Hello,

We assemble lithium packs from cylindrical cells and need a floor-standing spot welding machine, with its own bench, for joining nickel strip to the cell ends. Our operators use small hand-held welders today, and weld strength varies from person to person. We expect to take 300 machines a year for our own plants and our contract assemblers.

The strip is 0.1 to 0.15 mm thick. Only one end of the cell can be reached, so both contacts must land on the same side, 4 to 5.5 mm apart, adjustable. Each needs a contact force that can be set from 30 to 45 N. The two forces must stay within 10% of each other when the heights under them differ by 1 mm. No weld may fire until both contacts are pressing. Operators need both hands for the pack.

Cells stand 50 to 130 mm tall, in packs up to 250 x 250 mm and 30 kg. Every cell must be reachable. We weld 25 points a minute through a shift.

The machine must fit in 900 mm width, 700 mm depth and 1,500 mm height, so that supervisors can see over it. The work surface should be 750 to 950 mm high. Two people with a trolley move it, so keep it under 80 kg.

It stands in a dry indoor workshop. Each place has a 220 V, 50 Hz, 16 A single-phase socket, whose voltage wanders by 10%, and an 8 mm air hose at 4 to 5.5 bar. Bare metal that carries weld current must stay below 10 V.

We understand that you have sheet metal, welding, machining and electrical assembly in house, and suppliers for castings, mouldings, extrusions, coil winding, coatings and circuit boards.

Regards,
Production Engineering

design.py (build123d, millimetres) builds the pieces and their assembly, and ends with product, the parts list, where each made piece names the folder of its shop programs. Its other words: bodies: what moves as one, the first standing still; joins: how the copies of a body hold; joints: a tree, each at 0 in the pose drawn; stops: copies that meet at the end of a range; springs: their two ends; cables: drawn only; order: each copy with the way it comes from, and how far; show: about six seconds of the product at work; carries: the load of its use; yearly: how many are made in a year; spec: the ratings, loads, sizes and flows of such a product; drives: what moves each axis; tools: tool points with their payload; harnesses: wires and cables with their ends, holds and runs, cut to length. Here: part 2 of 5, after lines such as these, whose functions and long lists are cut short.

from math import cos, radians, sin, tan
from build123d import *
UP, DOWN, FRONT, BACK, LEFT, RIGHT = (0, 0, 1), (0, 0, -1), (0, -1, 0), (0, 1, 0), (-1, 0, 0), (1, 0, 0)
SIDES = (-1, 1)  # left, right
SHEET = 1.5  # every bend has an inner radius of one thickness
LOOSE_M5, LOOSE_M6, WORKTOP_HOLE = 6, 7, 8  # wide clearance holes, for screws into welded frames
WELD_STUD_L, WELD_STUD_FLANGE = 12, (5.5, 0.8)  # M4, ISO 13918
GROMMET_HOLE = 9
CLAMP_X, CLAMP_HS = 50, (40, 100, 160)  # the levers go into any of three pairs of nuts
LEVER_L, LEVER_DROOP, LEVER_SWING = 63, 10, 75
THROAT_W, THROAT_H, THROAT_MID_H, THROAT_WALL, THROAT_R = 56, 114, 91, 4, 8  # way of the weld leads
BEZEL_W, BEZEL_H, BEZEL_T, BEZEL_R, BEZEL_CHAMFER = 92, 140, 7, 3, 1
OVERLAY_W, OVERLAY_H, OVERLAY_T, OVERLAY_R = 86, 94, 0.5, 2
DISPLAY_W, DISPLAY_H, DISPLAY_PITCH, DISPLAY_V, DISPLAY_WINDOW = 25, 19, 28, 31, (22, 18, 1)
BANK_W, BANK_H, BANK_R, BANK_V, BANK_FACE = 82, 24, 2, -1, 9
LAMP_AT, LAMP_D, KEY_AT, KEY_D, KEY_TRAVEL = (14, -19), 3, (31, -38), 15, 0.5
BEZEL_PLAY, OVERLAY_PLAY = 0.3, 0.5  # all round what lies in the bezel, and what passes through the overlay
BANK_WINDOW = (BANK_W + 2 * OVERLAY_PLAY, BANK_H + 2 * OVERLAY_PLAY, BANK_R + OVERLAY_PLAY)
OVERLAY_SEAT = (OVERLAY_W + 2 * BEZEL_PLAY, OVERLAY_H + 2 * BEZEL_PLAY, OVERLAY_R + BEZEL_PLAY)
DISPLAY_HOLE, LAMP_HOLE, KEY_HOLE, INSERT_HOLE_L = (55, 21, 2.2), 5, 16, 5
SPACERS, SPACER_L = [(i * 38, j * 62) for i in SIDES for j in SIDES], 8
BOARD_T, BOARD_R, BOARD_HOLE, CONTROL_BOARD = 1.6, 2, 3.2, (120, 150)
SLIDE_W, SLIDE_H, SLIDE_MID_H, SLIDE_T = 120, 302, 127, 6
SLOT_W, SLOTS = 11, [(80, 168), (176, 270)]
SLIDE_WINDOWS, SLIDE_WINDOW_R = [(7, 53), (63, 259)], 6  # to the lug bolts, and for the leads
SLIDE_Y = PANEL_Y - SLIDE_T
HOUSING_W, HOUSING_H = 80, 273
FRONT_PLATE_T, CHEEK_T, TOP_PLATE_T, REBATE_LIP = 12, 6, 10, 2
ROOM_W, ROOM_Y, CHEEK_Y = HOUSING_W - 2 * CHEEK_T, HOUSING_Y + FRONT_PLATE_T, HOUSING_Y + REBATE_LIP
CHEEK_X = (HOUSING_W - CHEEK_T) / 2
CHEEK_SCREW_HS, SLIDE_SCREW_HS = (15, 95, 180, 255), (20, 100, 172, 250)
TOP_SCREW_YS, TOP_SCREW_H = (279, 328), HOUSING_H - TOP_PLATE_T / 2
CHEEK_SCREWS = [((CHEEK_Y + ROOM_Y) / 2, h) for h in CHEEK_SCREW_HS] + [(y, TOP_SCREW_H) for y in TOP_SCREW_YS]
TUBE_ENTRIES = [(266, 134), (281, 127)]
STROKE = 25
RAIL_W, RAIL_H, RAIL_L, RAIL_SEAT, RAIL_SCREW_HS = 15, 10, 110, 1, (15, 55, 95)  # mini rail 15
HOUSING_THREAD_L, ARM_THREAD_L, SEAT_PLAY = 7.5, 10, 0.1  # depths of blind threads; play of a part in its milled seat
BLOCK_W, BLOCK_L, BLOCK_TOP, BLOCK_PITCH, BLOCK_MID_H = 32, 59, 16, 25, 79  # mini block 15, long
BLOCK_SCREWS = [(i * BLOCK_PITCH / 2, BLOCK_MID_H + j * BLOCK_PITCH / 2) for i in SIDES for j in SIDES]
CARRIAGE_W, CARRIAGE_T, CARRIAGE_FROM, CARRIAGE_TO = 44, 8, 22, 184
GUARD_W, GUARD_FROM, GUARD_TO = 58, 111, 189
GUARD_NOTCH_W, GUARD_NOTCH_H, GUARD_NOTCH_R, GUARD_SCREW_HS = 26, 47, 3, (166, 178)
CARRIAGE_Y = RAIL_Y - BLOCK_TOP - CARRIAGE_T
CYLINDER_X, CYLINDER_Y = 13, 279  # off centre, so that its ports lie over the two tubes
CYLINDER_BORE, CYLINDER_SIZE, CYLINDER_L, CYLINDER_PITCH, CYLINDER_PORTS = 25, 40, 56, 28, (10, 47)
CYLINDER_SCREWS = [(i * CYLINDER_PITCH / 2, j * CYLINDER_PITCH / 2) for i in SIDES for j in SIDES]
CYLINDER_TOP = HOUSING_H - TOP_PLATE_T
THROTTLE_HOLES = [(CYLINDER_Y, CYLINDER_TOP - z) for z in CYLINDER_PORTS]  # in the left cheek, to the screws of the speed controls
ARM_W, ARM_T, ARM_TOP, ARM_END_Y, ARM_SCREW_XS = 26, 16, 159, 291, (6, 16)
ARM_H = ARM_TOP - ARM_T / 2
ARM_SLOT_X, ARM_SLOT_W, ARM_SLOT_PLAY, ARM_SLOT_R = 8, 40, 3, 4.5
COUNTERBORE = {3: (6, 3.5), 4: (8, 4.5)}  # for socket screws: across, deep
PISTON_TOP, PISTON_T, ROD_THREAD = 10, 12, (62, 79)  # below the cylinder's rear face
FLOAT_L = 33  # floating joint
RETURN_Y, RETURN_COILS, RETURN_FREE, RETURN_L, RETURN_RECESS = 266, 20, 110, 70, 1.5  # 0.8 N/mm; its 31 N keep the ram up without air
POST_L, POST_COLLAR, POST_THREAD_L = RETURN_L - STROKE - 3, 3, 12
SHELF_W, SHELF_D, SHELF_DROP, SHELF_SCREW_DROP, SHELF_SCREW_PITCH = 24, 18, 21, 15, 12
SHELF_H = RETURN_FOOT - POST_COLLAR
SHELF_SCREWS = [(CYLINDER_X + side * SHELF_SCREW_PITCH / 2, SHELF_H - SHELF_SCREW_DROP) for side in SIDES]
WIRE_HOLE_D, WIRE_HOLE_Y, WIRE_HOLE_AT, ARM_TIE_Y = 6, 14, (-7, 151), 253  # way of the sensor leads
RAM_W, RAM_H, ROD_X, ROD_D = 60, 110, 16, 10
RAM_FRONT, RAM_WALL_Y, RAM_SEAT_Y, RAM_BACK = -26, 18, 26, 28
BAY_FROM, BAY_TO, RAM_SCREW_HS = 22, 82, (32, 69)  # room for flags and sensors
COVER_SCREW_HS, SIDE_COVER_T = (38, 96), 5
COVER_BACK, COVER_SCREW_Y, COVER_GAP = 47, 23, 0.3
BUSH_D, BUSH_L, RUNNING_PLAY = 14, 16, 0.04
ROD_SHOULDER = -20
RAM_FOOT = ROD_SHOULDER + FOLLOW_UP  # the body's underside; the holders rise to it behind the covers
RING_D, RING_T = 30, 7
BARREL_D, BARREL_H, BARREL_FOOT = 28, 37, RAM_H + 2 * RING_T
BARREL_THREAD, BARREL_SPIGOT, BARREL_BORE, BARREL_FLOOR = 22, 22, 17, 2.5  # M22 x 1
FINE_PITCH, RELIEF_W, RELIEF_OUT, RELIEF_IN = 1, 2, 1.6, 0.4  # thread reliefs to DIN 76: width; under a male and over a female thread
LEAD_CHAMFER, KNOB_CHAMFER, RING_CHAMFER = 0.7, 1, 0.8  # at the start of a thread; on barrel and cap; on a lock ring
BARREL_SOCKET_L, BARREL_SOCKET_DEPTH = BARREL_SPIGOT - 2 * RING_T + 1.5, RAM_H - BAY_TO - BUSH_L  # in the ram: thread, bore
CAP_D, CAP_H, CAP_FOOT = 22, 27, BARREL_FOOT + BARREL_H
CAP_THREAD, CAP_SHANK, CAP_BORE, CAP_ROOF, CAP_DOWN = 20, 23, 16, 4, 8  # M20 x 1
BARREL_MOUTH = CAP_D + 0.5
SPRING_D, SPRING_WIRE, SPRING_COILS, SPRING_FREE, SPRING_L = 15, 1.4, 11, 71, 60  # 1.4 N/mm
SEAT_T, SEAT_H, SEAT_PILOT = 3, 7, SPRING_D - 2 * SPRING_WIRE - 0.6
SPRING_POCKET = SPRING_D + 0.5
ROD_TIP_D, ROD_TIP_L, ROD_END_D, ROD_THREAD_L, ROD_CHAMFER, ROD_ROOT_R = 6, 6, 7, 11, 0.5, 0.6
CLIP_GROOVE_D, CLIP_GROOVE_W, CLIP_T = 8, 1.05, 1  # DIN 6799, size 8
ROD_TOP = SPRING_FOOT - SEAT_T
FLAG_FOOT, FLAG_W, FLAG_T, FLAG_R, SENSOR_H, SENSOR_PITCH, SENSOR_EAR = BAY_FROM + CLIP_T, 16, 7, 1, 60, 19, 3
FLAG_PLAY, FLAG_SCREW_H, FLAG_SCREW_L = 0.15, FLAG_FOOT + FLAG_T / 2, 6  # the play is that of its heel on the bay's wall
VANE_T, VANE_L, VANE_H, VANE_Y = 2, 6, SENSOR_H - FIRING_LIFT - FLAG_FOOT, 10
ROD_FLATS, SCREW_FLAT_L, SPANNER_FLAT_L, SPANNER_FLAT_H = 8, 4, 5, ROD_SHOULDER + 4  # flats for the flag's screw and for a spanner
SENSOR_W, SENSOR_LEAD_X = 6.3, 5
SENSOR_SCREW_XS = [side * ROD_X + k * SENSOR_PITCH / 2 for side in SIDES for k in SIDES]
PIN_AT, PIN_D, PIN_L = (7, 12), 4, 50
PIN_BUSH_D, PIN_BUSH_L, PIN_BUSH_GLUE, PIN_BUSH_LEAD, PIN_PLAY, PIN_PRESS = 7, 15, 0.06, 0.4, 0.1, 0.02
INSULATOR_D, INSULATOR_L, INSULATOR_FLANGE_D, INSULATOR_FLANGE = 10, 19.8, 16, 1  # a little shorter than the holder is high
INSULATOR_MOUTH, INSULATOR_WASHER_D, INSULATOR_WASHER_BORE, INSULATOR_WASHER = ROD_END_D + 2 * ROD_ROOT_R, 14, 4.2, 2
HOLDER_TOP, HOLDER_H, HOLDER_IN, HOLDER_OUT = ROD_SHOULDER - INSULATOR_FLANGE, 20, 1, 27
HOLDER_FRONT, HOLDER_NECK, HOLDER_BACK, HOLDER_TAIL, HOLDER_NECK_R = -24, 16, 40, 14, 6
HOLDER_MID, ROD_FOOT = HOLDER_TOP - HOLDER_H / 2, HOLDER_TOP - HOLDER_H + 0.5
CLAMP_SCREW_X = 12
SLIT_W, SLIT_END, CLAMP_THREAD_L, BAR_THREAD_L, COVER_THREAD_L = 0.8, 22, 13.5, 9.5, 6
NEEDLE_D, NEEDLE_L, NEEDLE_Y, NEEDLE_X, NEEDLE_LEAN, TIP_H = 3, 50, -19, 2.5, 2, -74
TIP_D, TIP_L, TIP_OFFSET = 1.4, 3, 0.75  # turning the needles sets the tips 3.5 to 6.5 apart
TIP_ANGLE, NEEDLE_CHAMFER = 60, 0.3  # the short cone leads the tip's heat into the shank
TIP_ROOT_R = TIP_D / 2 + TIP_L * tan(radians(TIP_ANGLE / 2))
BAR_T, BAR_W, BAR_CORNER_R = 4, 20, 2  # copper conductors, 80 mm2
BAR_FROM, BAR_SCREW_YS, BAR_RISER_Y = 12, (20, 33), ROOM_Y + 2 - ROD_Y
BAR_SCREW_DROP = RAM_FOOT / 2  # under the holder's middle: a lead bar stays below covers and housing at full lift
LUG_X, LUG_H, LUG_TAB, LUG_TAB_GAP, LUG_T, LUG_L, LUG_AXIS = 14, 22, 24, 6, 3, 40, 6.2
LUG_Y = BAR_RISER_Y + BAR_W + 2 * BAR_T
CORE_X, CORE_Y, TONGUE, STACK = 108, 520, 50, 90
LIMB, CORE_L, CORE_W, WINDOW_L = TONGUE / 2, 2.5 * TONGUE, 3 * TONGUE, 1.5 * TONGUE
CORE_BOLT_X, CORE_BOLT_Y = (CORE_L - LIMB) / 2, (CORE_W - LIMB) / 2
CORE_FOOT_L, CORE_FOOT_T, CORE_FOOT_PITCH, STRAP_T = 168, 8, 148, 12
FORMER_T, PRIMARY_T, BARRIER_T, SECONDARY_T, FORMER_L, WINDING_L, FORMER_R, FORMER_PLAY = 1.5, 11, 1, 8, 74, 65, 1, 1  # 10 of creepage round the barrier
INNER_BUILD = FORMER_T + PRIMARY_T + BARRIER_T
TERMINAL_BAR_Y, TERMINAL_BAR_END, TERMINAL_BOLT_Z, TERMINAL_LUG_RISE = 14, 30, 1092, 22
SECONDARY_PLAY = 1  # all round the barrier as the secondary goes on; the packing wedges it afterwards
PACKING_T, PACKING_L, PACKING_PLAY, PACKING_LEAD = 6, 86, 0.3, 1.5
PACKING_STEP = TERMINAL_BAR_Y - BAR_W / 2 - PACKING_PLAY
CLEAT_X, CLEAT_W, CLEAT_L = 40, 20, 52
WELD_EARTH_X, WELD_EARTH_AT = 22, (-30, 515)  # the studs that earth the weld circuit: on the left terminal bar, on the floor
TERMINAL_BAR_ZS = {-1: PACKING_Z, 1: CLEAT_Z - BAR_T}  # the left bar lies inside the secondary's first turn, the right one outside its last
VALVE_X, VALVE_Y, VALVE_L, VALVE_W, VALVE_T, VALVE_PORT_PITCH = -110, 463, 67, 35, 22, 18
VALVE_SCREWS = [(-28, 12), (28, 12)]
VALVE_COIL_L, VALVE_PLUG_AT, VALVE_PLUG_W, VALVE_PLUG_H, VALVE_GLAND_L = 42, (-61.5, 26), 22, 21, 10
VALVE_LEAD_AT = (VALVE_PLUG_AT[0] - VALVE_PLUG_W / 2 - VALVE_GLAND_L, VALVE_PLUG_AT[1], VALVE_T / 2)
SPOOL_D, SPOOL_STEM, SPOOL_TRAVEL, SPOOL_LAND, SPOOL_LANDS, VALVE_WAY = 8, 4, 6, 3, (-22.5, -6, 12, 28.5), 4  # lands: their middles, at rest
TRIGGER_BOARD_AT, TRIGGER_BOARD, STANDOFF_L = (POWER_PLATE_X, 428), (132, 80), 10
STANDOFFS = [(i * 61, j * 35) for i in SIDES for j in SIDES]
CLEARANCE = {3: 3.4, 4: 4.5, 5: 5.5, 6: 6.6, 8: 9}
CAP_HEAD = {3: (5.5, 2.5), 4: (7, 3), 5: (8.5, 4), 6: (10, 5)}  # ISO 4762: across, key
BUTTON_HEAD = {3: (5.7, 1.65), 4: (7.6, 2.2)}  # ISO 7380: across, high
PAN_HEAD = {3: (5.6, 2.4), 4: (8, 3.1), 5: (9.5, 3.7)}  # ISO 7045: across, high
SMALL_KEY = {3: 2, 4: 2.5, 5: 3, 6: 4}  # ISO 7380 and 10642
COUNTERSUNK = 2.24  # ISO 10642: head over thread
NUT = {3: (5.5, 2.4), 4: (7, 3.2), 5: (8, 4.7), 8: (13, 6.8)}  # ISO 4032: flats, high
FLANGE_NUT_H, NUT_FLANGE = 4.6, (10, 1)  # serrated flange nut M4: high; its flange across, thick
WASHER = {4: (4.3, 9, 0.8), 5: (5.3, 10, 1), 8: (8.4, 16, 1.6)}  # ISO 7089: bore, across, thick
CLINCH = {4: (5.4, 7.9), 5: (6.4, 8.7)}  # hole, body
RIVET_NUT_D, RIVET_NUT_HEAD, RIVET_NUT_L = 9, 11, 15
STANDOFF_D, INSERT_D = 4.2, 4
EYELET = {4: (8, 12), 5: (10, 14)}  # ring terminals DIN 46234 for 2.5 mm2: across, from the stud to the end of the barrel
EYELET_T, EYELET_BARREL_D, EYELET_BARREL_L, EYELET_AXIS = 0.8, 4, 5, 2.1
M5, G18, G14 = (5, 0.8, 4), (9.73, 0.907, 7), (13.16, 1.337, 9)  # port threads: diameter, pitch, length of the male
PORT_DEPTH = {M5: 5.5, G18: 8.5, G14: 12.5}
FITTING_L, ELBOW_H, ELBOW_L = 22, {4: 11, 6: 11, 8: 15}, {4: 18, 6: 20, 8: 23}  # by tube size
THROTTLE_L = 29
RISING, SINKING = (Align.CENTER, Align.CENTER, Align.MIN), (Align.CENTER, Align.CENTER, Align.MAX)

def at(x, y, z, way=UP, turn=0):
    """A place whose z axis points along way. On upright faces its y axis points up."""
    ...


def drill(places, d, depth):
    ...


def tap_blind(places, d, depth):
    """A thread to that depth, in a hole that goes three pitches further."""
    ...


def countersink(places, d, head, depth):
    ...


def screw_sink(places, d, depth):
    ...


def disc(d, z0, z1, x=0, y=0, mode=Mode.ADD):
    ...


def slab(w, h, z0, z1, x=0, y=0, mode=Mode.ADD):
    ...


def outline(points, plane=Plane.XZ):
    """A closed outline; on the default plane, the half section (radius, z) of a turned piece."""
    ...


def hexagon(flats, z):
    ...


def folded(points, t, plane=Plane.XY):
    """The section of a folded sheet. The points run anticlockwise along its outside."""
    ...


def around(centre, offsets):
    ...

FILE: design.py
# ================================================================ weld controller
def make_controller_bezel():
    with BuildPart() as bezel:
        with BuildSketch():
            RectangleRounded(BEZEL_W, BEZEL_H, BEZEL_R)
        extrude(amount=BEZEL_T)
        chamfer(bezel.edges().group_by(Axis.Z)[-1], BEZEL_CHAMFER)
        with BuildSketch(Plane.XY.offset(BEZEL_T)), Locations((0, BANK_V)):
            RectangleRounded(*OVERLAY_SEAT)
        extrude(amount=-OVERLAY_T, mode=Mode.SUBTRACT)
        with BuildSketch():
            with Locations((0, DISPLAY_V)):
                RectangleRounded(*DISPLAY_HOLE)
            with Locations((0, BANK_V)):
                RectangleRounded(*BANK_WINDOW)
            with Locations(LAMP_AT):
                Circle(LAMP_HOLE / 2)
            with Locations(KEY_AT):
                Circle(KEY_HOLE / 2)
        extrude(amount=BEZEL_T, mode=Mode.SUBTRACT)
        drill([at(u, v, 0, DOWN) for u, v in SPACERS], INSERT_D, INSERT_HOLE_L)  # for heat-set inserts
    return bezel.part


def make_controller_overlay():
    """The keypad film, which masks the gaps round displays and lamp."""
    with BuildPart() as film:
        with BuildSketch():
            with Locations((0, BANK_V)):
                RectangleRounded(OVERLAY_W, OVERLAY_H, OVERLAY_R)
                RectangleRounded(*BANK_WINDOW, mode=Mode.SUBTRACT)
            with Locations((0, DISPLAY_V)), GridLocations(DISPLAY_PITCH, 0, 2, 1):
                RectangleRounded(*DISPLAY_WINDOW, mode=Mode.SUBTRACT)
            with Locations(LAMP_AT):
                Circle(LAMP_D / 2 + OVERLAY_PLAY, mode=Mode.SUBTRACT)
            with Locations(KEY_AT):
                Circle(KEY_D / 2 + OVERLAY_PLAY, mode=Mode.SUBTRACT)
        extrude(amount=OVERLAY_T)
    return film.part


def bare_board(size, screws):
    with BuildPart() as board:
        with BuildSketch():
            RectangleRounded(*size, BOARD_R)
            with Locations(*screws):
                Circle(BOARD_HOLE / 2, mode=Mode.SUBTRACT)
        extrude(amount=BOARD_T)
    return board.part


def make_control_board():
    """Drawn as seen from behind."""
    return bare_board(CONTROL_BOARD, SPACERS)


def make_trigger_board():
    return bare_board(TRIGGER_BOARD, STANDOFFS)


# ================================================================ welding transformer
def make_core_e():
    with BuildPart() as core:
        with BuildSketch():
            with Locations((LIMB / 2, 0)):
                Rectangle(CORE_L - LIMB, CORE_W)
            with GridLocations(0, TONGUE + LIMB, 1, 2):
                Rectangle(WINDOW_L, LIMB, mode=Mode.SUBTRACT)
            with Locations(*[(CORE_BOLT_X, side * CORE_BOLT_Y) for side in SIDES]):
                Circle(LOOSE_M6 / 2, mode=Mode.SUBTRACT)
        extrude(amount=STACK)
    return core.part


def make_core_i():
    with BuildPart() as core:
        with BuildSketch():
            Rectangle(LIMB, CORE_W)
            with GridLocations(0, 2 * CORE_BOLT_Y, 1, 2):
                Circle(LOOSE_M6 / 2, mode=Mode.SUBTRACT)
        extrude(amount=STACK)
    return core.part


def coil_layer(under, build, length, packing=0, play=0):
    """One layer of the coil round the tongue, over layers that are together as thick as under, with a packing on their underside and play at each side."""
    with BuildPart() as layer:
        with BuildSketch(), Locations((0, -packing / 2)):
            for out, mode in ((under + build, Mode.ADD), (under, Mode.SUBTRACT)):
                RectangleRounded(TONGUE + 2 * (FORMER_R + play + out), STACK + FORMER_PLAY + packing + 2 * out, FORMER_R + out, mode=mode)
        extrude(amount=length / 2, both=True)
    return layer.part


def make_coil_former():
    return coil_layer(0, FORMER_T, FORMER_L)


def make_primary_winding():
    return coil_layer(FORMER_T, PRIMARY_T, WINDING_L)


def make_coil_barrier():
    return coil_layer(FORMER_T + PRIMARY_T, BARRIER_T, FORMER_L)


def make_coil_packing():
    """Pushed in under the barrier with its rebate down. It wedges the secondary, and keeps the left terminal bar off the barrier's edge."""
    with BuildPart() as packing:
        slab(PACKING_L, TONGUE, 0, PACKING_T)
        with BuildSketch(), Locations((0, PACKING_STEP)):
            Rectangle(PACKING_L, TONGUE, align=(Align.CENTER, Align.MIN))
        extrude(amount=BAR_T, mode=Mode.SUBTRACT)
        chamfer(packing.edges().group_by(Axis.Z)[0].sort_by(Axis.X)[0], PACKING_LEAD)
    return packing.part


def make_secondary_winding():
    return coil_layer(INNER_BUILD, SECONDARY_T, WINDING_L, PACKING_T, SECONDARY_PLAY)


def terminal_x(side):
    """The face of a terminal bar on which its lug lies."""
    return side * LUG_X + LUG_AXIS


def terminal_bar(side):
    """Brazed across one end of the secondary strip: the left bar to its start, the right one to its finish. The free end stands up for the lug."""
    bolt = TERMINAL_BOLT_Z - TERMINAL_BAR_ZS[side]
    with BuildPart() as bar:
        extrude(folded([(0, bolt + LUG_TAB / 2), (0, 0), (CORE_X + TERMINAL_BAR_END - terminal_x(side), 0)], BAR_T, Plane.XZ), BAR_W / 2, both=True)
        drill([at(0, 0, bolt, LEFT)], CLEARANCE[8], BAR_T)
        drill([(CLEAT_X - terminal_x(side), 0, BAR_T)], CLEARANCE[5], BAR_T)
        if side < 0:
            drill([(WELD_EARTH_X - terminal_x(side), 0, BAR_T)], 5, BAR_T)
    return bar.part


def make_left_terminal_bar():
    return terminal_bar(-1)


def make_right_terminal_bar():
    return terminal_bar(1)


def make_bar_cleat():
    """Braces the right terminal bar from the left one, which is wound in; so the last turn stays tight, and the transformer stands on its feet alone."""
    with BuildPart() as cleat:
        slab(CLEAT_L, CLEAT_W, 0, SECONDARY_T)
        drill([(side * TERMINAL_BAR_Y, 0, SECONDARY_T) for side in SIDES], LOOSE_M5, SECONDARY_T)
    return cleat.part


def make_core_foot():
    with BuildPart() as foot:
        with BuildSketch():
            Rectangle(CORE_FOOT_L, LIMB)
        extrude(amount=CORE_FOOT_T)
        drill([(side * CORE_BOLT_X, 0, CORE_FOOT_T) for side in SIDES], 6, CORE_FOOT_T)
        drill([(side * CORE_FOOT_PITCH / 2, 0, CORE_FOOT_T) for side in SIDES], LOOSE_M6, CORE_FOOT_T)
    return foot.part


def make_core_strap():
    with BuildPart() as strap:
        with BuildSketch():
            Rectangle(CORE_L, LIMB)
        extrude(amount=STRAP_T)
        drill([(side * CORE_BOLT_X, 0, STRAP_T) for side in SIDES], CLEARANCE[6], STRAP_T)
        drill([(0, 0, STRAP_T)], 4, STRAP_T)  # M4, for the thermostat or the primary's terminal
    return strap.part


# ================================================================ head: slide and housing
def make_slide_plate():
    """The bridge between its windows meets the ribs of the guide before a raised head strains its leads."""
    with BuildPart() as slide:
        with BuildSketch():
            with Locations((0, SLIDE_MID_H)):
                Rectangle(SLIDE_W, SLIDE_H)
            for low, high in SLOTS:
                with Locations(*[(side * CLAMP_X, (low + high) / 2) for side in SIDES]):
                    SlotOverall(high - low, SLOT_W, rotation=90, mode=Mode.SUBTRACT)
            for low, high in SLIDE_WINDOWS:
                with Locations((0, (low + high) / 2)):
                    RectangleRounded(THROAT_W, high - low, SLIDE_WINDOW_R, mode=Mode.SUBTRACT)
        extrude(amount=SLIDE_T)
        screw_sink([at(side * CHEEK_X, h, 0, DOWN) for side in SIDES for h in SLIDE_SCREW_HS], 3, SLIDE_T)
    return slide.part


def make_front_plate():
    with BuildPart() as plate:
        with BuildSketch():
            Rectangle(HOUSING_W, HOUSING_H, align=(Align.CENTER, Align.MIN))
        extrude(amount=FRONT_PLATE_T)
        with BuildSketch(), GridLocations(2 * CHEEK_X, 0, 2, 1):  # rebates for the cheeks
            Rectangle(CHEEK_T, HOUSING_H, align=(Align.CENTER, Align.MIN))
        extrude(amount=FRONT_PLATE_T - REBATE_LIP, mode=Mode.SUBTRACT)
        with BuildSketch(), Locations((ARM_SLOT_X, ARM_H - STROKE / 2)):
            RectangleRounded(ARM_SLOT_W, ARM_T + STROKE + 2 * ARM_SLOT_PLAY, ARM_SLOT_R)
        extrude(amount=FRONT_PLATE_T, mode=Mode.SUBTRACT)
        with BuildSketch(Plane.XY.offset(FRONT_PLATE_T)):  # seat of the rail
            Rectangle(RAIL_W + SEAT_PLAY, ARM_H, align=(Align.CENTER, Align.MIN))
        extrude(amount=-RAIL_SEAT, mode=Mode.SUBTRACT)
        drill([(0, h, FRONT_PLATE_T) for h in RAIL_SCREW_HS], 3, FRONT_PLATE_T)
        tap_blind([at(x, h, 0, DOWN) for x, h in SHELF_SCREWS], 3, HOUSING_THREAD_L)
        tap_blind([at(side * ROOM_W / 2, h, (ROOM_Y - CHEEK_Y) / 2, (side, 0, 0)) for side in SIDES for h in CHEEK_SCREW_HS], 3, HOUSING_THREAD_L)
    return plate.part


def cheek(side):
    """x runs back from the front edge on the right cheek, and forward to it on the left; z runs outward."""
    deep = SLIDE_Y - CHEEK_Y
    with BuildPart() as plate:
        with BuildSketch():
            Rectangle(deep, HOUSING_H, align=Align.MIN)
        extrude(amount=CHEEK_T)
        screw_sink([(y - CHEEK_Y, h, CHEEK_T) for y, h in CHEEK_SCREWS], 3, CHEEK_T)
        tap_blind([at(deep, h, CHEEK_T / 2, RIGHT) for h in SLIDE_SCREW_HS], 3, HOUSING_THREAD_L)
        if side < 0:
            drill([(y - CHEEK_Y, h, CHEEK_T) for y, h in TUBE_ENTRIES + THROTTLE_HOLES], GROMMET_HOLE, CHEEK_T)
            mirror(about=Plane.YZ, mode=Mode.REPLACE)
    return plate.part


def make_left_cheek():
    return cheek(-1)


def make_right_cheek():
    return cheek(1)


def make_top_plate():
    """Closes the housing and carries the cylinder."""
    with BuildPart() as plate:
        with BuildSketch():
            Rectangle(ROOM_W, SLIDE_Y - ROOM_Y, align=(Align.CENTER, Align.MIN))
        extrude(amount=TOP_PLATE_T)
        screw_sink([(x, y - ROOM_Y, TOP_PLATE_T) for x, y in around((CYLINDER_X, CYLINDER_Y), CYLINDER_SCREWS)], 5, TOP_PLATE_T)
        tap_blind([at(side * ROOM_W / 2, y - ROOM_Y, TOP_SCREW_H - CYLINDER_TOP, (side, 0, 0)) for side in SIDES for y in TOP_SCREW_YS], 3, HOUSING_THREAD_L)
    return plate.part


def make_spring_bracket():
    """An angle behind the front plate; z = 0 is the top of its shelf."""
    with BuildPart() as bracket:
        extrude(folded([(SHELF_D, 0), (0, 0), (0, -SHELF_DROP)], SHEET, Plane.YZ), SHELF_W / 2, both=True)
        drill([(0, RETURN_Y - ROOM_Y, 0)], CLEARANCE[4], SHEET)
        drill([at(x - CYLINDER_X, 0, h - SHELF_H, FRONT) for x, h in SHELF_SCREWS], CLEARANCE[3], SHEET)
    return bracket.part


def make_spring_post():
    """Keeps the return spring from buckling; z = 0 is the spring's seat."""
    with BuildPart() as post:
        disc(SPRING_D, -POST_COLLAR, 0)
        disc(SEAT_PILOT, 0, POST_L)
        chamfer(post.edges().sort_by(Axis.Z)[-1], KNOB_CHAMFER)
        tap_blind([at(0, 0, -POST_COLLAR, DOWN)], 4, POST_THREAD_L)
    return post.part


def coil_spring(length):
    with BuildPart() as spring:
        Cylinder(SPRING_D / 2, length, align=RISING)
        Hole(SPRING_D / 2 - SPRING_WIRE)
    return spring.part


def make_return_spring():
    return coil_spring(RETURN_L)


# ================================================================ head: ram
def make_carriage_plate():
    with BuildPart() as plate:
        with BuildSketch(), Locations((0, CARRIAGE_FROM)):
            Rectangle(CARRIAGE_W, CARRIAGE_TO - CARRIAGE_FROM, align=(Align.CENTER, Align.MIN))
        extrude(amount=CARRIAGE_T)
        for d, places in ((3, BLOCK_SCREWS), (4, [(x, ARM_H) for x in ARM_SCREW_XS])):
            drill([(x, h, CARRIAGE_T) for x, h in places], CLEARANCE[d], CARRIAGE_T)
            drill([(x, h, CARRIAGE_T) for x, h in places], *COUNTERBORE[d])
        drill([(0, h, CARRIAGE_T) for h in RAM_SCREW_HS], 5, CARRIAGE_T)
        drill([(*WIRE_HOLE_AT, CARRIAGE_T)], WIRE_HOLE_D, CARRIAGE_T)
        drill([(0, h, CARRIAGE_T) for h in GUARD_SCREW_HS], 3, CARRIAGE_T)
    return plate.part


def make_arm_guard():
    """A hood over the carriage plate that keeps fingers out of the drive arm's slot through the whole stroke; z runs back from its face."""
    half, deep = GUARD_W / 2, COVER_BACK - RAM_SEAT_Y + SHEET
    with BuildPart() as guard:
        extrude(folded([(-half, deep), (-half, 0), (half, 0), (half, deep)], SHEET, Plane.XZ.offset(-GUARD_FROM)), GUARD_TO - GUARD_FROM - 2 * SHEET, dir=BACK)
        extrude(folded([(GUARD_FROM, 0), (GUARD_TO, 0), (GUARD_TO, deep)], SHEET, Plane.YZ), half - 2 * SHEET, both=True)
        with BuildSketch(), Locations((0, GUARD_FROM)):  # straddles the sensor leads
            RectangleRounded(GUARD_NOTCH_W, 2 * GUARD_NOTCH_H, GUARD_NOTCH_R)
        extrude(amount=SHEET, mode=Mode.SUBTRACT)
        drill([(0, h, SHEET) for h in GUARD_SCREW_HS], CLEARANCE[3], SHEET)
    return guard.part


def make_drive_arm():
    """Reaches from the carriage through the front plate to the cylinder; its origin lies on the cylinder's axis."""
    front = CARRIAGE_Y + CARRIAGE_T - CYLINDER_Y
    with BuildPart() as arm:
        with BuildSketch(), Locations((0, front)):
            Rectangle(ARM_W, ARM_END_Y - CYLINDER_Y - front, align=(Align.CENTER, Align.MIN))
        extrude(amount=ARM_T / 2, both=True)
        drill([(0, 0, ARM_T / 2)], 8, ARM_T)
        drill([at(0, RETURN_Y - CYLINDER_Y, -ARM_T / 2, DOWN)], SPRING_POCKET, RETURN_RECESS)
        tap_blind([at(x - CYLINDER_X, front, 0, FRONT) for x in ARM_SCREW_XS], 4, ARM_THREAD_L)
    return arm.part


def make_ram_body():
    with BuildPart() as body:
        with BuildSketch(Plane.XY.offset(RAM_FOOT)) as plan:
            with Locations((0, RAM_FRONT)):
                Rectangle(RAM_W, RAM_BACK - RAM_FRONT, align=(Align.CENTER, Align.MIN))
            chamfer(plan.vertices().group_by(Axis.Y)[0], SHEET)
            with Locations((0, RAM_SEAT_Y)):  # locates on the carriage plate
                Rectangle(CARRIAGE_W + SEAT_PLAY, RAM_BACK - RAM_SEAT_Y, align=(Align.CENTER, Align.MIN), mode=Mode.SUBTRACT)
        extrude(amount=RAM_H - RAM_FOOT)
        with BuildSketch(Plane.XY.offset(BAY_FROM)), Locations((0, RAM_FRONT)):
            Rectangle(RAM_W, RAM_WALL_Y - RAM_FRONT, align=(Align.CENTER, Align.MIN))
        extrude(amount=BAY_TO - BAY_FROM, mode=Mode.SUBTRACT)
        rods = [(side * ROD_X, 0, RAM_H) for side in SIDES]
        drill(rods, BUSH_D, RAM_H)  # H7, reamed in line
        drill(rods, BARREL_THREAD, BARREL_SOCKET_L)
        drill(rods, BARREL_THREAD - FINE_PITCH, BARREL_SOCKET_DEPTH)
        drill([at(side * ROD_X + PIN_AT[0], PIN_AT[1], RAM_FOOT, DOWN) for side in SIDES], PIN_BUSH_D, BAY_FROM - RAM_FOOT)
        drill([(0, WIRE_HOLE_Y, RAM_H)], WIRE_HOLE_D, RAM_H - BAY_TO)
        drill([at(0, RAM_WALL_Y, h, FRONT) for h in RAM_SCREW_HS], CLEARANCE[5], RAM_BACK - RAM_WALL_Y)
        drill([at(x, RAM_WALL_Y, SENSOR_H, FRONT) for x in SENSOR_SCREW_XS], 3, RAM_BACK - RAM_WALL_Y)
        tap_blind([at(side * RAM_W / 2, COVER_SCREW_Y, h, (side, 0, 0)) for side in SIDES for h in COVER_SCREW_HS], 3, COVER_THREAD_L)
    return body.part


def make_ram_cover():
    """Folded over the front and the left side of the ram."""
    left, front = -RAM_W / 2 - SHEET, RAM_FRONT - SHEET
    with BuildPart() as cover:
        extrude(folded([(left, COVER_BACK), (left, front), (RAM_W / 2 - COVER_GAP, front)], SHEET), RAM_H, dir=UP)
        drill([at(left, COVER_SCREW_Y, h, LEFT) for h in COVER_SCREW_HS], CLEARANCE[3], SHEET)
    return cover.part


def make_side_cover():
    with BuildPart() as cover:
        with BuildSketch():
            with Locations((RAM_FRONT - SHEET, 0)):
                RectangleRounded(COVER_BACK - RAM_FRONT + SHEET, RAM_H, SHEET, align=Align.MIN)
            with Locations(*[(COVER_SCREW_Y, h) for h in COVER_SCREW_HS]):
                Circle(CLEARANCE[3] / 2, mode=Mode.SUBTRACT)
        extrude(amount=SIDE_COVER_T)
    return cover.part


def male_thread(d, length):
    """Half section of a fine thread, from its tip up to the relief under a shoulder at z = 0."""
    r, relief = d / 2, (d - RELIEF_OUT) / 2
    return [(r - LEAD_CHAMFER, -length), (r, LEAD_CHAMFER - length), (r, -RELIEF_W), (relief, -RELIEF_W), (relief, 0)]


def make_spring_barrel():
    """z = 0 is its shoulder on the lock rings. The cap's head sinks into its mouth."""
    r, bore, mouth, floor = BARREL_D / 2, BARREL_BORE / 2, BARREL_MOUTH / 2, BARREL_H - CAP_DOWN
    nut, relief = CAP_THREAD / 2, (CAP_THREAD + RELIEF_IN) / 2
    with BuildPart() as barrel:
        revolve(outline([(bore, -BARREL_SPIGOT), *male_thread(BARREL_THREAD, BARREL_SPIGOT), (r, 0), (r, BARREL_H - KNOB_CHAMFER),
                         (r - KNOB_CHAMFER, BARREL_H), (mouth, BARREL_H), (mouth, floor), (nut, floor), (nut, BARREL_FLOOR + RELIEF_W),
                         (relief, BARREL_FLOOR + RELIEF_W), (relief, BARREL_FLOOR), (bore, BARREL_FLOOR)]), Axis.Z)
    return barrel.part


def make_lock_ring():
    """Knurled; two of them, jammed together, keep a barrel's height."""
    with BuildPart() as ring:
        Cylinder(RING_D / 2, RING_T, align=RISING)
        chamfer(ring.edges().filter_by(GeomType.CIRCLE), RING_CHAMFER)
        Hole(BARREL_THREAD / 2)
    return ring.part


def make_force_cap():
    """Knurled; z = 0 is the shoulder under its head. Screwing it down preloads the spring, 1.4 N a turn."""
    r, roof = CAP_D / 2, CAP_H - CAP_ROOF
    with BuildPart() as cap:
        revolve(outline([(CAP_BORE / 2, -CAP_SHANK), *male_thread(CAP_THREAD, CAP_SHANK), (r, 0), (r, CAP_H - KNOB_CHAMFER), (r - KNOB_CHAMFER, CAP_H),
                         (0, CAP_H), (0, roof), (CAP_BORE / 2, roof)]), Axis.Z)
    return cap.part


def make_needle_spring():
    return coil_spring(SPRING_L)


def make_spring_seat():
    with BuildPart() as seat:
        disc(SPRING_D, 0, SEAT_T)
        disc(SEAT_PILOT, SEAT_T, SEAT_H)
        chamfer(seat.edges().sort_by(Axis.Z)[-1], KNOB_CHAMFER)
        Hole(ROD_TIP_D / 2)
    return seat.part


def make_guide_rod():
    """z = 0 is the lower edge of the ram's covers."""
    with BuildPart() as rod:
        disc(ROD_END_D - RUNNING_PLAY, ROD_FOOT, ROD_SHOULDER)
        disc(ROD_D - RUNNING_PLAY, ROD_SHOULDER, ROD_TOP)
        disc(ROD_TIP_D - SEAT_PLAY, ROD_TOP, ROD_TOP + ROD_TIP_L)
        levels = rod.edges().filter_by(GeomType.CIRCLE).group_by(Axis.Z)
        chamfer([levels[k].sort_by(SortBy.RADIUS)[-1] for k in (0, 2, 3)], ROD_CHAMFER)
        fillet(rod.edges().filter_by_position(Axis.Z, ROD_SHOULDER, ROD_SHOULDER).sort_by(SortBy.RADIUS)[0], ROD_ROOT_R)
        with BuildSketch(Plane.XY.offset(BAY_FROM)):
            Circle(ROD_D / 2)
            Circle(CLIP_GROOVE_D / 2, mode=Mode.SUBTRACT)
        extrude(amount=CLIP_GROOVE_W, mode=Mode.SUBTRACT)
        for side, h, length in ((-1, FLAG_SCREW_H, SCREW_FLAT_L), *[(side, SPANNER_FLAT_H, SPANNER_FLAT_L) for side in SIDES]):
            slab(ROD_D, ROD_D, h - length / 2, h + length / 2, y=side * (ROD_FLATS + ROD_D) / 2, mode=Mode.SUBTRACT)
        tap_blind([at(0, 0, ROD_FOOT, DOWN)], 4, ROD_THREAD_L)
    return rod.part


def make_firing_flag():
    """A collar on the guide rod, whose vane darkens the sensor once the needle has lifted far enough.
    It stands on the stop clip, and its heel runs along the wall that carries the sensor, so the vane is always in line with the slot."""
    with BuildPart() as flag:
        with BuildSketch(), Locations((0, -ROD_D)):
            RectangleRounded(FLAG_W, ROD_D + RAM_WALL_Y - FLAG_PLAY, FLAG_R, align=(Align.CENTER, Align.MIN))
        extrude(amount=FLAG_T)
        slab(VANE_T, VANE_L, FLAG_T, VANE_H, y=VANE_Y)
        Hole(ROD_D / 2)
        drill([at(0, -ROD_D, FLAG_T / 2, FRONT)], 3, ROD_D)
    return flag.part


def make_pin_bush():
    """Insulates the guide pin from the ram; bonded in with epoxy."""
    with BuildPart() as bush:
        Cylinder((PIN_BUSH_D - PIN_BUSH_GLUE) / 2, PIN_BUSH_L, align=RISING)
        chamfer(bush.edges().sort_by(Axis.Z)[-1], PIN_BUSH_LEAD)
        Hole((PIN_D + PIN_PLAY) / 2)
    return bush.part


def make_insulating_bush():
    with BuildPart() as bush:
        disc(INSULATOR_D - RUNNING_PLAY, -INSULATOR_L, 0)
        disc(INSULATOR_FLANGE_D, 0, INSULATOR_FLANGE)
        countersink([(0, 0, INSULATOR_FLANGE)], ROD_END_D, INSULATOR_MOUTH, INSULATOR_FLANGE + INSULATOR_L)
    return bush.part


def make_insulating_washer():
    with BuildPart() as washer:
        Cylinder(INSULATOR_WASHER_D / 2, INSULATOR_WASHER, align=RISING)
        Hole(INSULATOR_WASHER_BORE / 2)
    return washer.part


def needle_axis(side):
    """The needle's tip and lean, from the top of its holder on the machine's centre plane."""
    return Pos(side * NEEDLE_X, NEEDLE_Y, TIP_H - HOLDER_TOP) * Rot(0, side * NEEDLE_LEAN, 90 - side * 90)


def holder_plan():
    tail = HOLDER_OUT - HOLDER_TAIL
    with BuildSketch() as plan:
        Polygon((HOLDER_IN, HOLDER_FRONT), (HOLDER_OUT, HOLDER_FRONT), (HOLDER_OUT, HOLDER_BACK),
                (tail, HOLDER_BACK), (tail, HOLDER_NECK), (HOLDER_IN, HOLDER_NECK), align=None)
        fillet(plan.vertices().sort_by_distance((tail, HOLDER_NECK))[0], HOLDER_NECK_R)
    return plan.sketch


def holder(side):
    """Brass block whose slit front jaw is drawn onto the needle by one screw."""
    mid = -HOLDER_H / 2
    with BuildPart() as block:
        extrude(holder_plan(), -HOLDER_H)
        with BuildSketch(), Locations((0, NEEDLE_Y)):
            Rectangle(SLIT_END, SLIT_W, align=(Align.MIN, Align.CENTER))
        extrude(amount=-HOLDER_H, mode=Mode.SUBTRACT)
        drill([needle_axis(1) * Pos(0, 0, NEEDLE_L + HOLDER_H)], NEEDLE_D, NEEDLE_L)
        tap_blind([at(CLAMP_SCREW_X, HOLDER_FRONT, mid, FRONT)], 4, CLAMP_THREAD_L)
        drill([at(CLAMP_SCREW_X, HOLDER_FRONT, mid, FRONT)], CLEARANCE[4], NEEDLE_Y - HOLDER_FRONT)
        drill([(ROD_X, 0, 0)], INSULATOR_D, HOLDER_H)
        tap_blind([at(HOLDER_OUT, y, mid - BAR_SCREW_DROP, RIGHT) for y in BAR_SCREW_YS], 4, BAR_THREAD_L)
        if side < 0:
            mirror(about=Plane.YZ, mode=Mode.REPLACE)
        drill([(side * ROD_X + PIN_AT[0], PIN_AT[1], 0)], PIN_D - PIN_PRESS, HOLDER_H)
    return block.part


def make_left_holder():
    return holder(-1)


def make_right_holder():
    return holder(1)


def make_needle():
    with BuildPart() as needle:
        Cylinder(NEEDLE_D / 2, NEEDLE_L, align=RISING)
        chamfer(needle.edges().sort_by(Axis.Z)[-1], NEEDLE_CHAMFER)
        waste = outline([(TIP_D / 2 - TIP_OFFSET, 0), (NEEDLE_D, 0), (NEEDLE_D, TIP_L), (TIP_ROOT_R - TIP_OFFSET, TIP_L)])
        revolve(waste, Axis((-TIP_OFFSET, 0, 0), UP), mode=Mode.SUBTRACT)
    return needle.part


def lead_bar(side):
    """Carries the weld current from a lug inside the housing down to the holder; z = 0 is the holder's middle."""
    inside, outside, rear = HOLDER_OUT, HOLDER_OUT + BAR_T, BAR_RISER_Y + BAR_W
    lug, top, sole = LUG_H - HOLDER_MID, HOLDER_H / 2 - RAM_FOOT, -HOLDER_H / 2
    with BuildPart() as bar:
        with BuildSketch(Plane.YZ.offset(inside)) as flat:
            Polygon((BAR_FROM, sole), (HOLDER_BACK, sole), (HOLDER_BACK + RAM_FOOT, top - BAR_W), (rear, top - BAR_W), (rear, lug + LUG_TAB / 2),
                    (BAR_RISER_Y, lug + LUG_TAB / 2), (BAR_RISER_Y, top), (BAR_FROM, top), align=None)
            fillet(flat.vertices().sort_by_distance((BAR_RISER_Y, top))[0], BAR_CORNER_R)
            fillet(flat.vertices().sort_by_distance((rear, top - BAR_W))[0], BAR_W / 2)
        extrude(amount=BAR_T)
        tab = folded([(outside, rear - 1), (outside, LUG_Y), (LUG_TAB_GAP / 2, LUG_Y)], BAR_T, Plane.XY.offset(lug))
        extrude(tab, LUG_TAB / 2, both=True)
        drill([at(LUG_X, LUG_Y, lug, BACK)], CLEARANCE[8], BAR_T)
        screw_sink([at(outside, y, -BAR_SCREW_DROP, RIGHT) for y in BAR_SCREW_YS], 4, BAR_T)
        if side < 0:
            mirror(about=Plane.YZ, mode=Mode.REPLACE)
    return bar.part


def make_left_lead_bar():
    return lead_bar(-1)


def make_right_lead_bar():
    return lead_bar(1)


# ================================================================ fasteners (origin: the face that bears on the work)
def shank(d, length):
    """Half section of a screw's shank, from its tip upward."""
    point = min(0.12 * d, 0.6)
    return [(0, -length), (d / 2 - point, -length), (d / 2, point - length)]


def make_cap_screw(d, length):
    across, key = CAP_HEAD[d]
    with BuildPart() as screw:
        revolve(outline([*shank(d, length), (d / 2, 0), (across / 2, 0), (across / 2, 0.9 * d), (0.45 * across, d), (0, d)]), Axis.Z)
        extrude(hexagon(key, d), -0.55 * d, mode=Mode.SUBTRACT)
    return screw.part


def make_countersunk_screw(d, length):
    with BuildPart() as screw:
        revolve(outline([*shank(d, length), (d / 2, (1 - COUNTERSUNK) * d / 2), (COUNTERSUNK * d / 2, 0), (0, 0)]), Axis.Z)
        extrude(hexagon(SMALL_KEY[d], 0), -0.45 * d, mode=Mode.SUBTRACT)
    return screw.part

def domed_screw(d, length, across, high, rim):
    with BuildSketch(Plane.XZ) as section:
        with BuildLine():
            Polyline((0.28 * across, high), (0, high), *shank(d, length), (d / 2, 0), (across / 2, 0), (across / 2, rim))
            RadiusArc((across / 2, rim), (0.28 * across, high), -0.4 * across)
        make_face()
    return section.sketch


def make_button_screw(d, length):
    across, high = BUTTON_HEAD[d]
    with BuildPart() as screw:
        revolve(domed_screw(d, length, across, high, 0.2 * high), Axis.Z)
        extrude(hexagon(SMALL_KEY[d], high), -0.65 * high, mode=Mode.SUBTRACT)
    return screw.part


def make_pan_screw(d, length):
    across, high = PAN_HEAD[d]
    with BuildPart() as screw:
        revolve(domed_screw(d, length, across, high, 0.45 * high), Axis.Z)
        with Locations(at(0, 0, high), at(0, 0, high, turn=90)):
            Box(0.5 * across, 0.2 * d, 0.6 * high, align=SINKING, mode=Mode.SUBTRACT)
    return screw.part


def make_hex_bolt(d, length):
    with BuildPart() as bolt:
        revolve(outline([*shank(d, length), (d / 2, 0), (0, 0)]), Axis.Z)
        extrude(hexagon(NUT[d][0], 0), 5.3)
    return bolt.part


def make_set_screw(d, length):
    with BuildPart() as screw:
        revolve(outline([*shank(d, length), (d / 2, 0), (0, 0)]), Axis.Z)
        extrude(hexagon(d / 2, 0), -2, mode=Mode.SUBTRACT)
    return screw.part


def make_nut(d, flats, high):
    with BuildPart() as nut:
        extrude(hexagon(flats, 0), high)
        Hole(d / 2)
    return nut.part


def make_flange_nut():
    with BuildPart() as nut:
        extrude(hexagon(NUT[4][0], 0), FLANGE_NUT_H)
        disc(NUT_FLANGE[0], 0, NUT_FLANGE[1])
        Hole(4 / 2)
    return nut.part


def make_sleeve(bore, across, length):
    """Washers, plain bushes and standoffs."""
    with BuildPart() as sleeve:
        Cylinder(across / 2, length, align=RISING)
        Hole(bore / 2)
    return sleeve.part


def make_weld_stud():
    with BuildPart() as stud:
        add(make_pin(4, WELD_STUD_L))
        disc(WELD_STUD_FLANGE[0], 0, WELD_STUD_FLANGE[1])
    return stud.part


def make_pin(d, length):
    """Dowels and self-clinching studs."""
    with BuildPart() as pin:
        Cylinder(d / 2, length, align=RISING)
        chamfer(pin.edges().sort_by(Axis.Z)[-1], 0.1 * d)
    return pin.part


def make_insert():
    with BuildPart() as insert:
        Cylinder(INSERT_D / 2, 4, align=SINKING)
        Hole(3 / 2)
    return insert.part


def make_clinch_nut(d):
    with BuildPart() as nut:
        disc(CLINCH[d][0], -0.9, 0)
        disc(CLINCH[d][1], 0, 2)
        Hole(d / 2)
    return nut.part


def make_rivet_nut():
    r, head = RIVET_NUT_D / 2, RIVET_NUT_HEAD / 2
    with BuildPart() as nut:
        revolve(outline([(3, -RIVET_NUT_L), (r, -RIVET_NUT_L), (r, r - head), (head, 0), (3, 0)]), Axis.Z)
    return nut.part


def make_spacer():
    with BuildPart() as spacer:
        extrude(hexagon(5.5, 0), SPACER_L)
        disc(3, -6, 0)
        drill([(0, 0, SPACER_L)], 3, 6)
    return spacer.part


def make_e_clip():
    with BuildPart() as clip:
        with BuildSketch():
            Circle(8)
            Circle(4, mode=Mode.SUBTRACT)
            Rectangle(8, 6.8, align=(Align.MIN, Align.CENTER), mode=Mode.SUBTRACT)
        extrude(amount=CLIP_T)
    return clip.part


def make_gland(thread, flats, high, cable):
    with BuildPart() as gland:
        disc(thread, -8, 0)
        revolve(outline([(0, 0), (0.4 * flats, 0), (0.4 * flats, 5.5), (0.56 * flats, 5.5), (0.56 * flats, high - 6), (0.4 * flats, high), (0, high)]), Axis.Z)
        extrude(hexagon(flats, 0), 3.5)
        Hole(cable / 2)
    return gland.part


def make_grommet(wall):
    """For a 6 mm tube; z = 0 is the outer face of the wall."""
    r = GROMMET_HOLE / 2
    with BuildPart() as grommet:
        disc(13, 0, 2)
        fillet(grommet.edges().sort_by(Axis.Z)[-1], 1.5)
        revolve(outline([(0, 0), (r, 0), (r, -wall), (r + 0.5, -wall), (r - 0.5, -wall - 2), (0, -wall - 2)]), Axis.Z)
        Hole(3)
    return grommet.part


def make_wire_bush():
    """Lines a hole for the sensor leads; z = 0 is the underside of its collar."""
    with BuildPart() as bush:
        disc(WIRE_HOLE_D, -CARRIAGE_T, 0)
        disc(WIRE_HOLE_D + 2, 0, 1)
        Hole(WIRE_HOLE_D / 2 - 0.6)
    return bush.part


def make_cable_lug():
    """Tubular lug for 50 mm2 and M8, crimped solid on the strands; the cable leaves along y."""
    with BuildPart() as lug:
        with BuildSketch():
            Circle(9)
            Polygon((-9, 0), (9, 0), (9, 12), (4, 22), (-4, 22), (-9, 12), align=None)
            Circle(8.4 / 2, mode=Mode.SUBTRACT)
        extrude(amount=LUG_T)
        with Locations(at(0, LUG_L, LUG_AXIS, BACK)):
            Cylinder(6.1, 23, align=SINKING)
    return lug.part


def make_ring_terminal(d):
    """Crimped solid on the strands; the wire leaves along y."""
    across, reach = EYELET[d]
    with BuildPart() as terminal:
        with BuildSketch():
            Circle(across / 2)
            Rectangle(EYELET_BARREL_D - 1, reach - 1, align=(Align.CENTER, Align.MIN))
            Circle(WASHER[d][0] / 2, mode=Mode.SUBTRACT)
        extrude(amount=EYELET_T)
        with Locations(at(0, reach, EYELET_AXIS, BACK)):
            Cylinder(EYELET_BARREL_D / 2, EYELET_BARREL_L, align=SINKING)
    return terminal.part


# ================================================================ bought units of the head
def make_lever_stud():
    with BuildPart() as stud:
        revolve(outline([*shank(8, 20), (4, 0), (6.75, 0), (6.75, 5), (4, 5), (4, 30), (3, 31), (0, 31)]), Axis.Z)
        extrude(hexagon(10, 5), 8)
        extrude(hexagon(3, 31), -2.5, mode=Mode.SUBTRACT)
    return stud.part


def make_lever_handle():
    with BuildPart() as handle:
        for x, z, wide, thick in ((3, 20, 12, 14), (LEVER_L, 41, 8, 7)):
            with BuildSketch(Plane.YZ.offset(x)), Locations((0, z)):
                RectangleRounded(wide, thick, 2.5)
        loft()
        fillet(handle.edges().group_by(Axis.X)[-1], 1.5)
        revolve(outline([(0, 5), (9, 5), (8, 28), (6, 30), (0, 30)]), Axis.Z)
        Hole(4)
        extrude(hexagon(10, 5), 8, mode=Mode.SUBTRACT)
    return handle.part


def rail_section(play):
    with BuildSketch(Plane.XZ) as section:
        Rectangle(RAIL_W + 2 * play, RAIL_H + play, align=(Align.CENTER, Align.MIN))
        with Locations(*[(side * RAIL_W / 2, 7) for side in SIDES]):
            Circle(1.2 - play, mode=Mode.SUBTRACT)
    return section.sketch


def make_guide_rail():
    with BuildPart() as rail:
        extrude(rail_section(0), RAIL_L, dir=BACK)
        drill([(0, h, RAIL_H) for h in RAIL_SCREW_HS], 3.5, RAIL_H)
        drill([(0, h, RAIL_H) for h in RAIL_SCREW_HS], 6, 4.5)
    return rail.part


def make_guide_block():
    with BuildPart() as block:
        slab(BLOCK_W, 43, 4, BLOCK_TOP)
        slab(BLOCK_W - 1, BLOCK_L, 4, BLOCK_TOP - 0.5)  # end caps and wipers
        extrude(rail_section(0.02), BLOCK_L, both=True, mode=Mode.SUBTRACT)
        drill([(x, h - BLOCK_MID_H, BLOCK_TOP) for x, h in BLOCK_SCREWS], 3, 4.5)
    return block.part


def make_cylinder_body():
    """Compact cylinder, hung from its rear face at z = 0, with both ports toward -x."""
    with BuildPart() as body:
        with BuildSketch():
            RectangleRounded(CYLINDER_SIZE, CYLINDER_SIZE, 4)
        extrude(amount=-CYLINDER_L)
        disc(CYLINDER_BORE, -PISTON_TOP - PISTON_T - STROKE, -PISTON_TOP, mode=Mode.SUBTRACT)
        disc(10, -CYLINDER_L, -PISTON_TOP, mode=Mode.SUBTRACT)
        drill([(x, y, 0) for x, y in CYLINDER_SCREWS], 5, 12)
        ports = [at(-CYLINDER_SIZE / 2, 0, -z, LEFT) for z in CYLINDER_PORTS]
        port(ports, M5)
        drill(ports, 2.5, 12)
    return body.part


def make_cylinder_rod():
    with BuildPart() as rod:
        disc(CYLINDER_BORE - RUNNING_PLAY, -PISTON_TOP - PISTON_T, -PISTON_TOP)
        disc(10 - RUNNING_PLAY, -ROD_THREAD[0], -PISTON_TOP)
        disc(8, -ROD_THREAD[1], -ROD_THREAD[0])
    return rod.part


def make_floating_joint():
    """M8 socket above, M8 stud below; z = 0 is the shoulder of the stud."""
    with BuildPart() as joint:
        revolve(outline([*shank(8, 18), (4, 0), (7, 0), (7, 4), (11, 4), (12, 5), (12, 20), (11, 21), (0, 21)]), Axis.Z)
        extrude(hexagon(13, 21), FLOAT_L - 21)
        drill([(0, 0, FLOAT_L)], 8, 14)
    return joint.part


def make_sensor():
    """Slotted light barrier on two ears; the vane passes along y."""
    with BuildPart() as sensor:
        slab(24.5, SENSOR_W, 0, SENSOR_EAR)
        slab(12, SENSOR_W, 0, 10.8)
        slab(3.1, SENSOR_W, SENSOR_EAR, 10.8, mode=Mode.SUBTRACT)
        drill([(side * SENSOR_PITCH / 2, 0, SENSOR_EAR) for side in SIDES], 3.3, SENSOR_EAR)
    return sensor.part


# ================================================================ bought units of the air circuit
def port(places, thread):
    drill(places, thread[0], PORT_DEPTH[thread])


def make_straight_fitting(thread, tube):
    with BuildPart() as fitting:
        disc(thread[0], -thread[2], 0)
        extrude(hexagon(17, 0), 7)
        disc(tube + 6, 7, FITTING_L - 3)
        disc(tube + 2, 7, FITTING_L)
        disc(tube + 6, FITTING_L - 1.5, FITTING_L)  # release collar
        drill([(0, 0, FITTING_L)], tube, 18)
        Hole(tube / 2 - 1)
    return fitting.part


def side_outlet(tube, high, reach):
    """The push-in socket of an elbow, along x."""
    with Locations(at(reach, 0, high, RIGHT)):
        disc(tube + 4.5, -reach, -3)
        disc(tube + 2, -3, 0)
        disc(tube + 5, -1.5, 0)
        disc(tube, -14, 0, mode=Mode.SUBTRACT)
        disc(2.5, -reach, 0, mode=Mode.SUBTRACT)


def make_elbow_fitting(thread, tube):
    high = ELBOW_H[tube]
    with BuildPart() as elbow:
        disc(thread[0], -thread[2], 0)
        extrude(hexagon(round(thread[0]) + 4, 0), 4)
        disc(tube + 3, 4, high + tube / 2 + 2.5)
        side_outlet(tube, high, ELBOW_L[tube])
        disc(0.55 * thread[0], -thread[2], high + 2, mode=Mode.SUBTRACT)
    return elbow.part


def make_speed_control():
    """Throttles the air that leaves a port of the cylinder; set by screwdriver."""
    with BuildPart() as control:
        disc(M5[0], -M5[2], 0)
        disc(10, 0, 18)
        extrude(hexagon(8, 18), 4)
        disc(6, 22, THROTTLE_L)
        slab(1, 6, THROTTLE_L - 1.5, THROTTLE_L, mode=Mode.SUBTRACT)
        side_outlet(6, ELBOW_H[6], ELBOW_L[6])
        disc(0.55 * M5[0], -M5[2], ELBOW_H[6] + 2, mode=Mode.SUBTRACT)
    return control.part


def make_silencer():
    with BuildPart() as silencer:
        revolve(outline([(2.5, -G18[2]), (G18[0] / 2, -G18[2]), (G18[0] / 2, 4), (4, 17), (0, 17), (0, 14), (2.5, 14)]), Axis.Z)
        extrude(hexagon(13, 0), 4)
        disc(5, 0, 4, mode=Mode.SUBTRACT)
    return silencer.part


def make_solenoid_valve():
    """Lies on its side: outlets toward -y, supply and exhausts toward +y, the coil toward -x."""
    ports = [at(side * VALVE_PORT_PITCH / 2, -VALVE_W / 2, VALVE_T / 2, FRONT) for side in SIDES]
    ports += [at(k * VALVE_PORT_PITCH, VALVE_W / 2, VALVE_T / 2, BACK) for k in (-1, 0, 1)]
    with BuildPart() as valve:
        slab(VALVE_L, VALVE_W, 0, VALVE_T)
        slab(VALVE_COIL_L, 29, 0.5, VALVE_T - 0.5, x=-(VALVE_L + VALVE_COIL_L) / 2)
        slab(VALVE_PLUG_W, 24, 1, VALVE_PLUG_H, *VALVE_PLUG_AT)  # coil plug
        with Locations(at(*VALVE_LEAD_AT, LEFT)):
            disc(13, -VALVE_GLAND_L, 0)
        with Locations(at(-VALVE_L / 2 - VALVE_COIL_L, 0, VALVE_T / 2, LEFT)):
            disc(15, 0, 8)
        with Locations(at(0, 0, VALVE_T / 2, RIGHT)):
            disc(SPOOL_D, SPOOL_LANDS[0] - SPOOL_LAND / 2 - SPOOL_TRAVEL, SPOOL_LANDS[-1] + SPOOL_LAND / 2, mode=Mode.SUBTRACT)
        port(ports, G18)
        drill(ports, VALVE_WAY, VALVE_W / 2)
        drill([(x, y, VALVE_T) for x, y in VALVE_SCREWS], 4.3, VALVE_T)
    return valve.part


def make_valve_spool():
    """At rest it feeds the up tube and vents the down tube; shifted toward the coil, the reverse."""
    with BuildPart() as spool:
        disc(SPOOL_STEM, SPOOL_LANDS[0], SPOOL_LANDS[-1])
        for z in SPOOL_LANDS:
            disc(SPOOL_D - 0.01, z - SPOOL_LAND / 2, z + SPOOL_LAND / 2)
    return spool.part
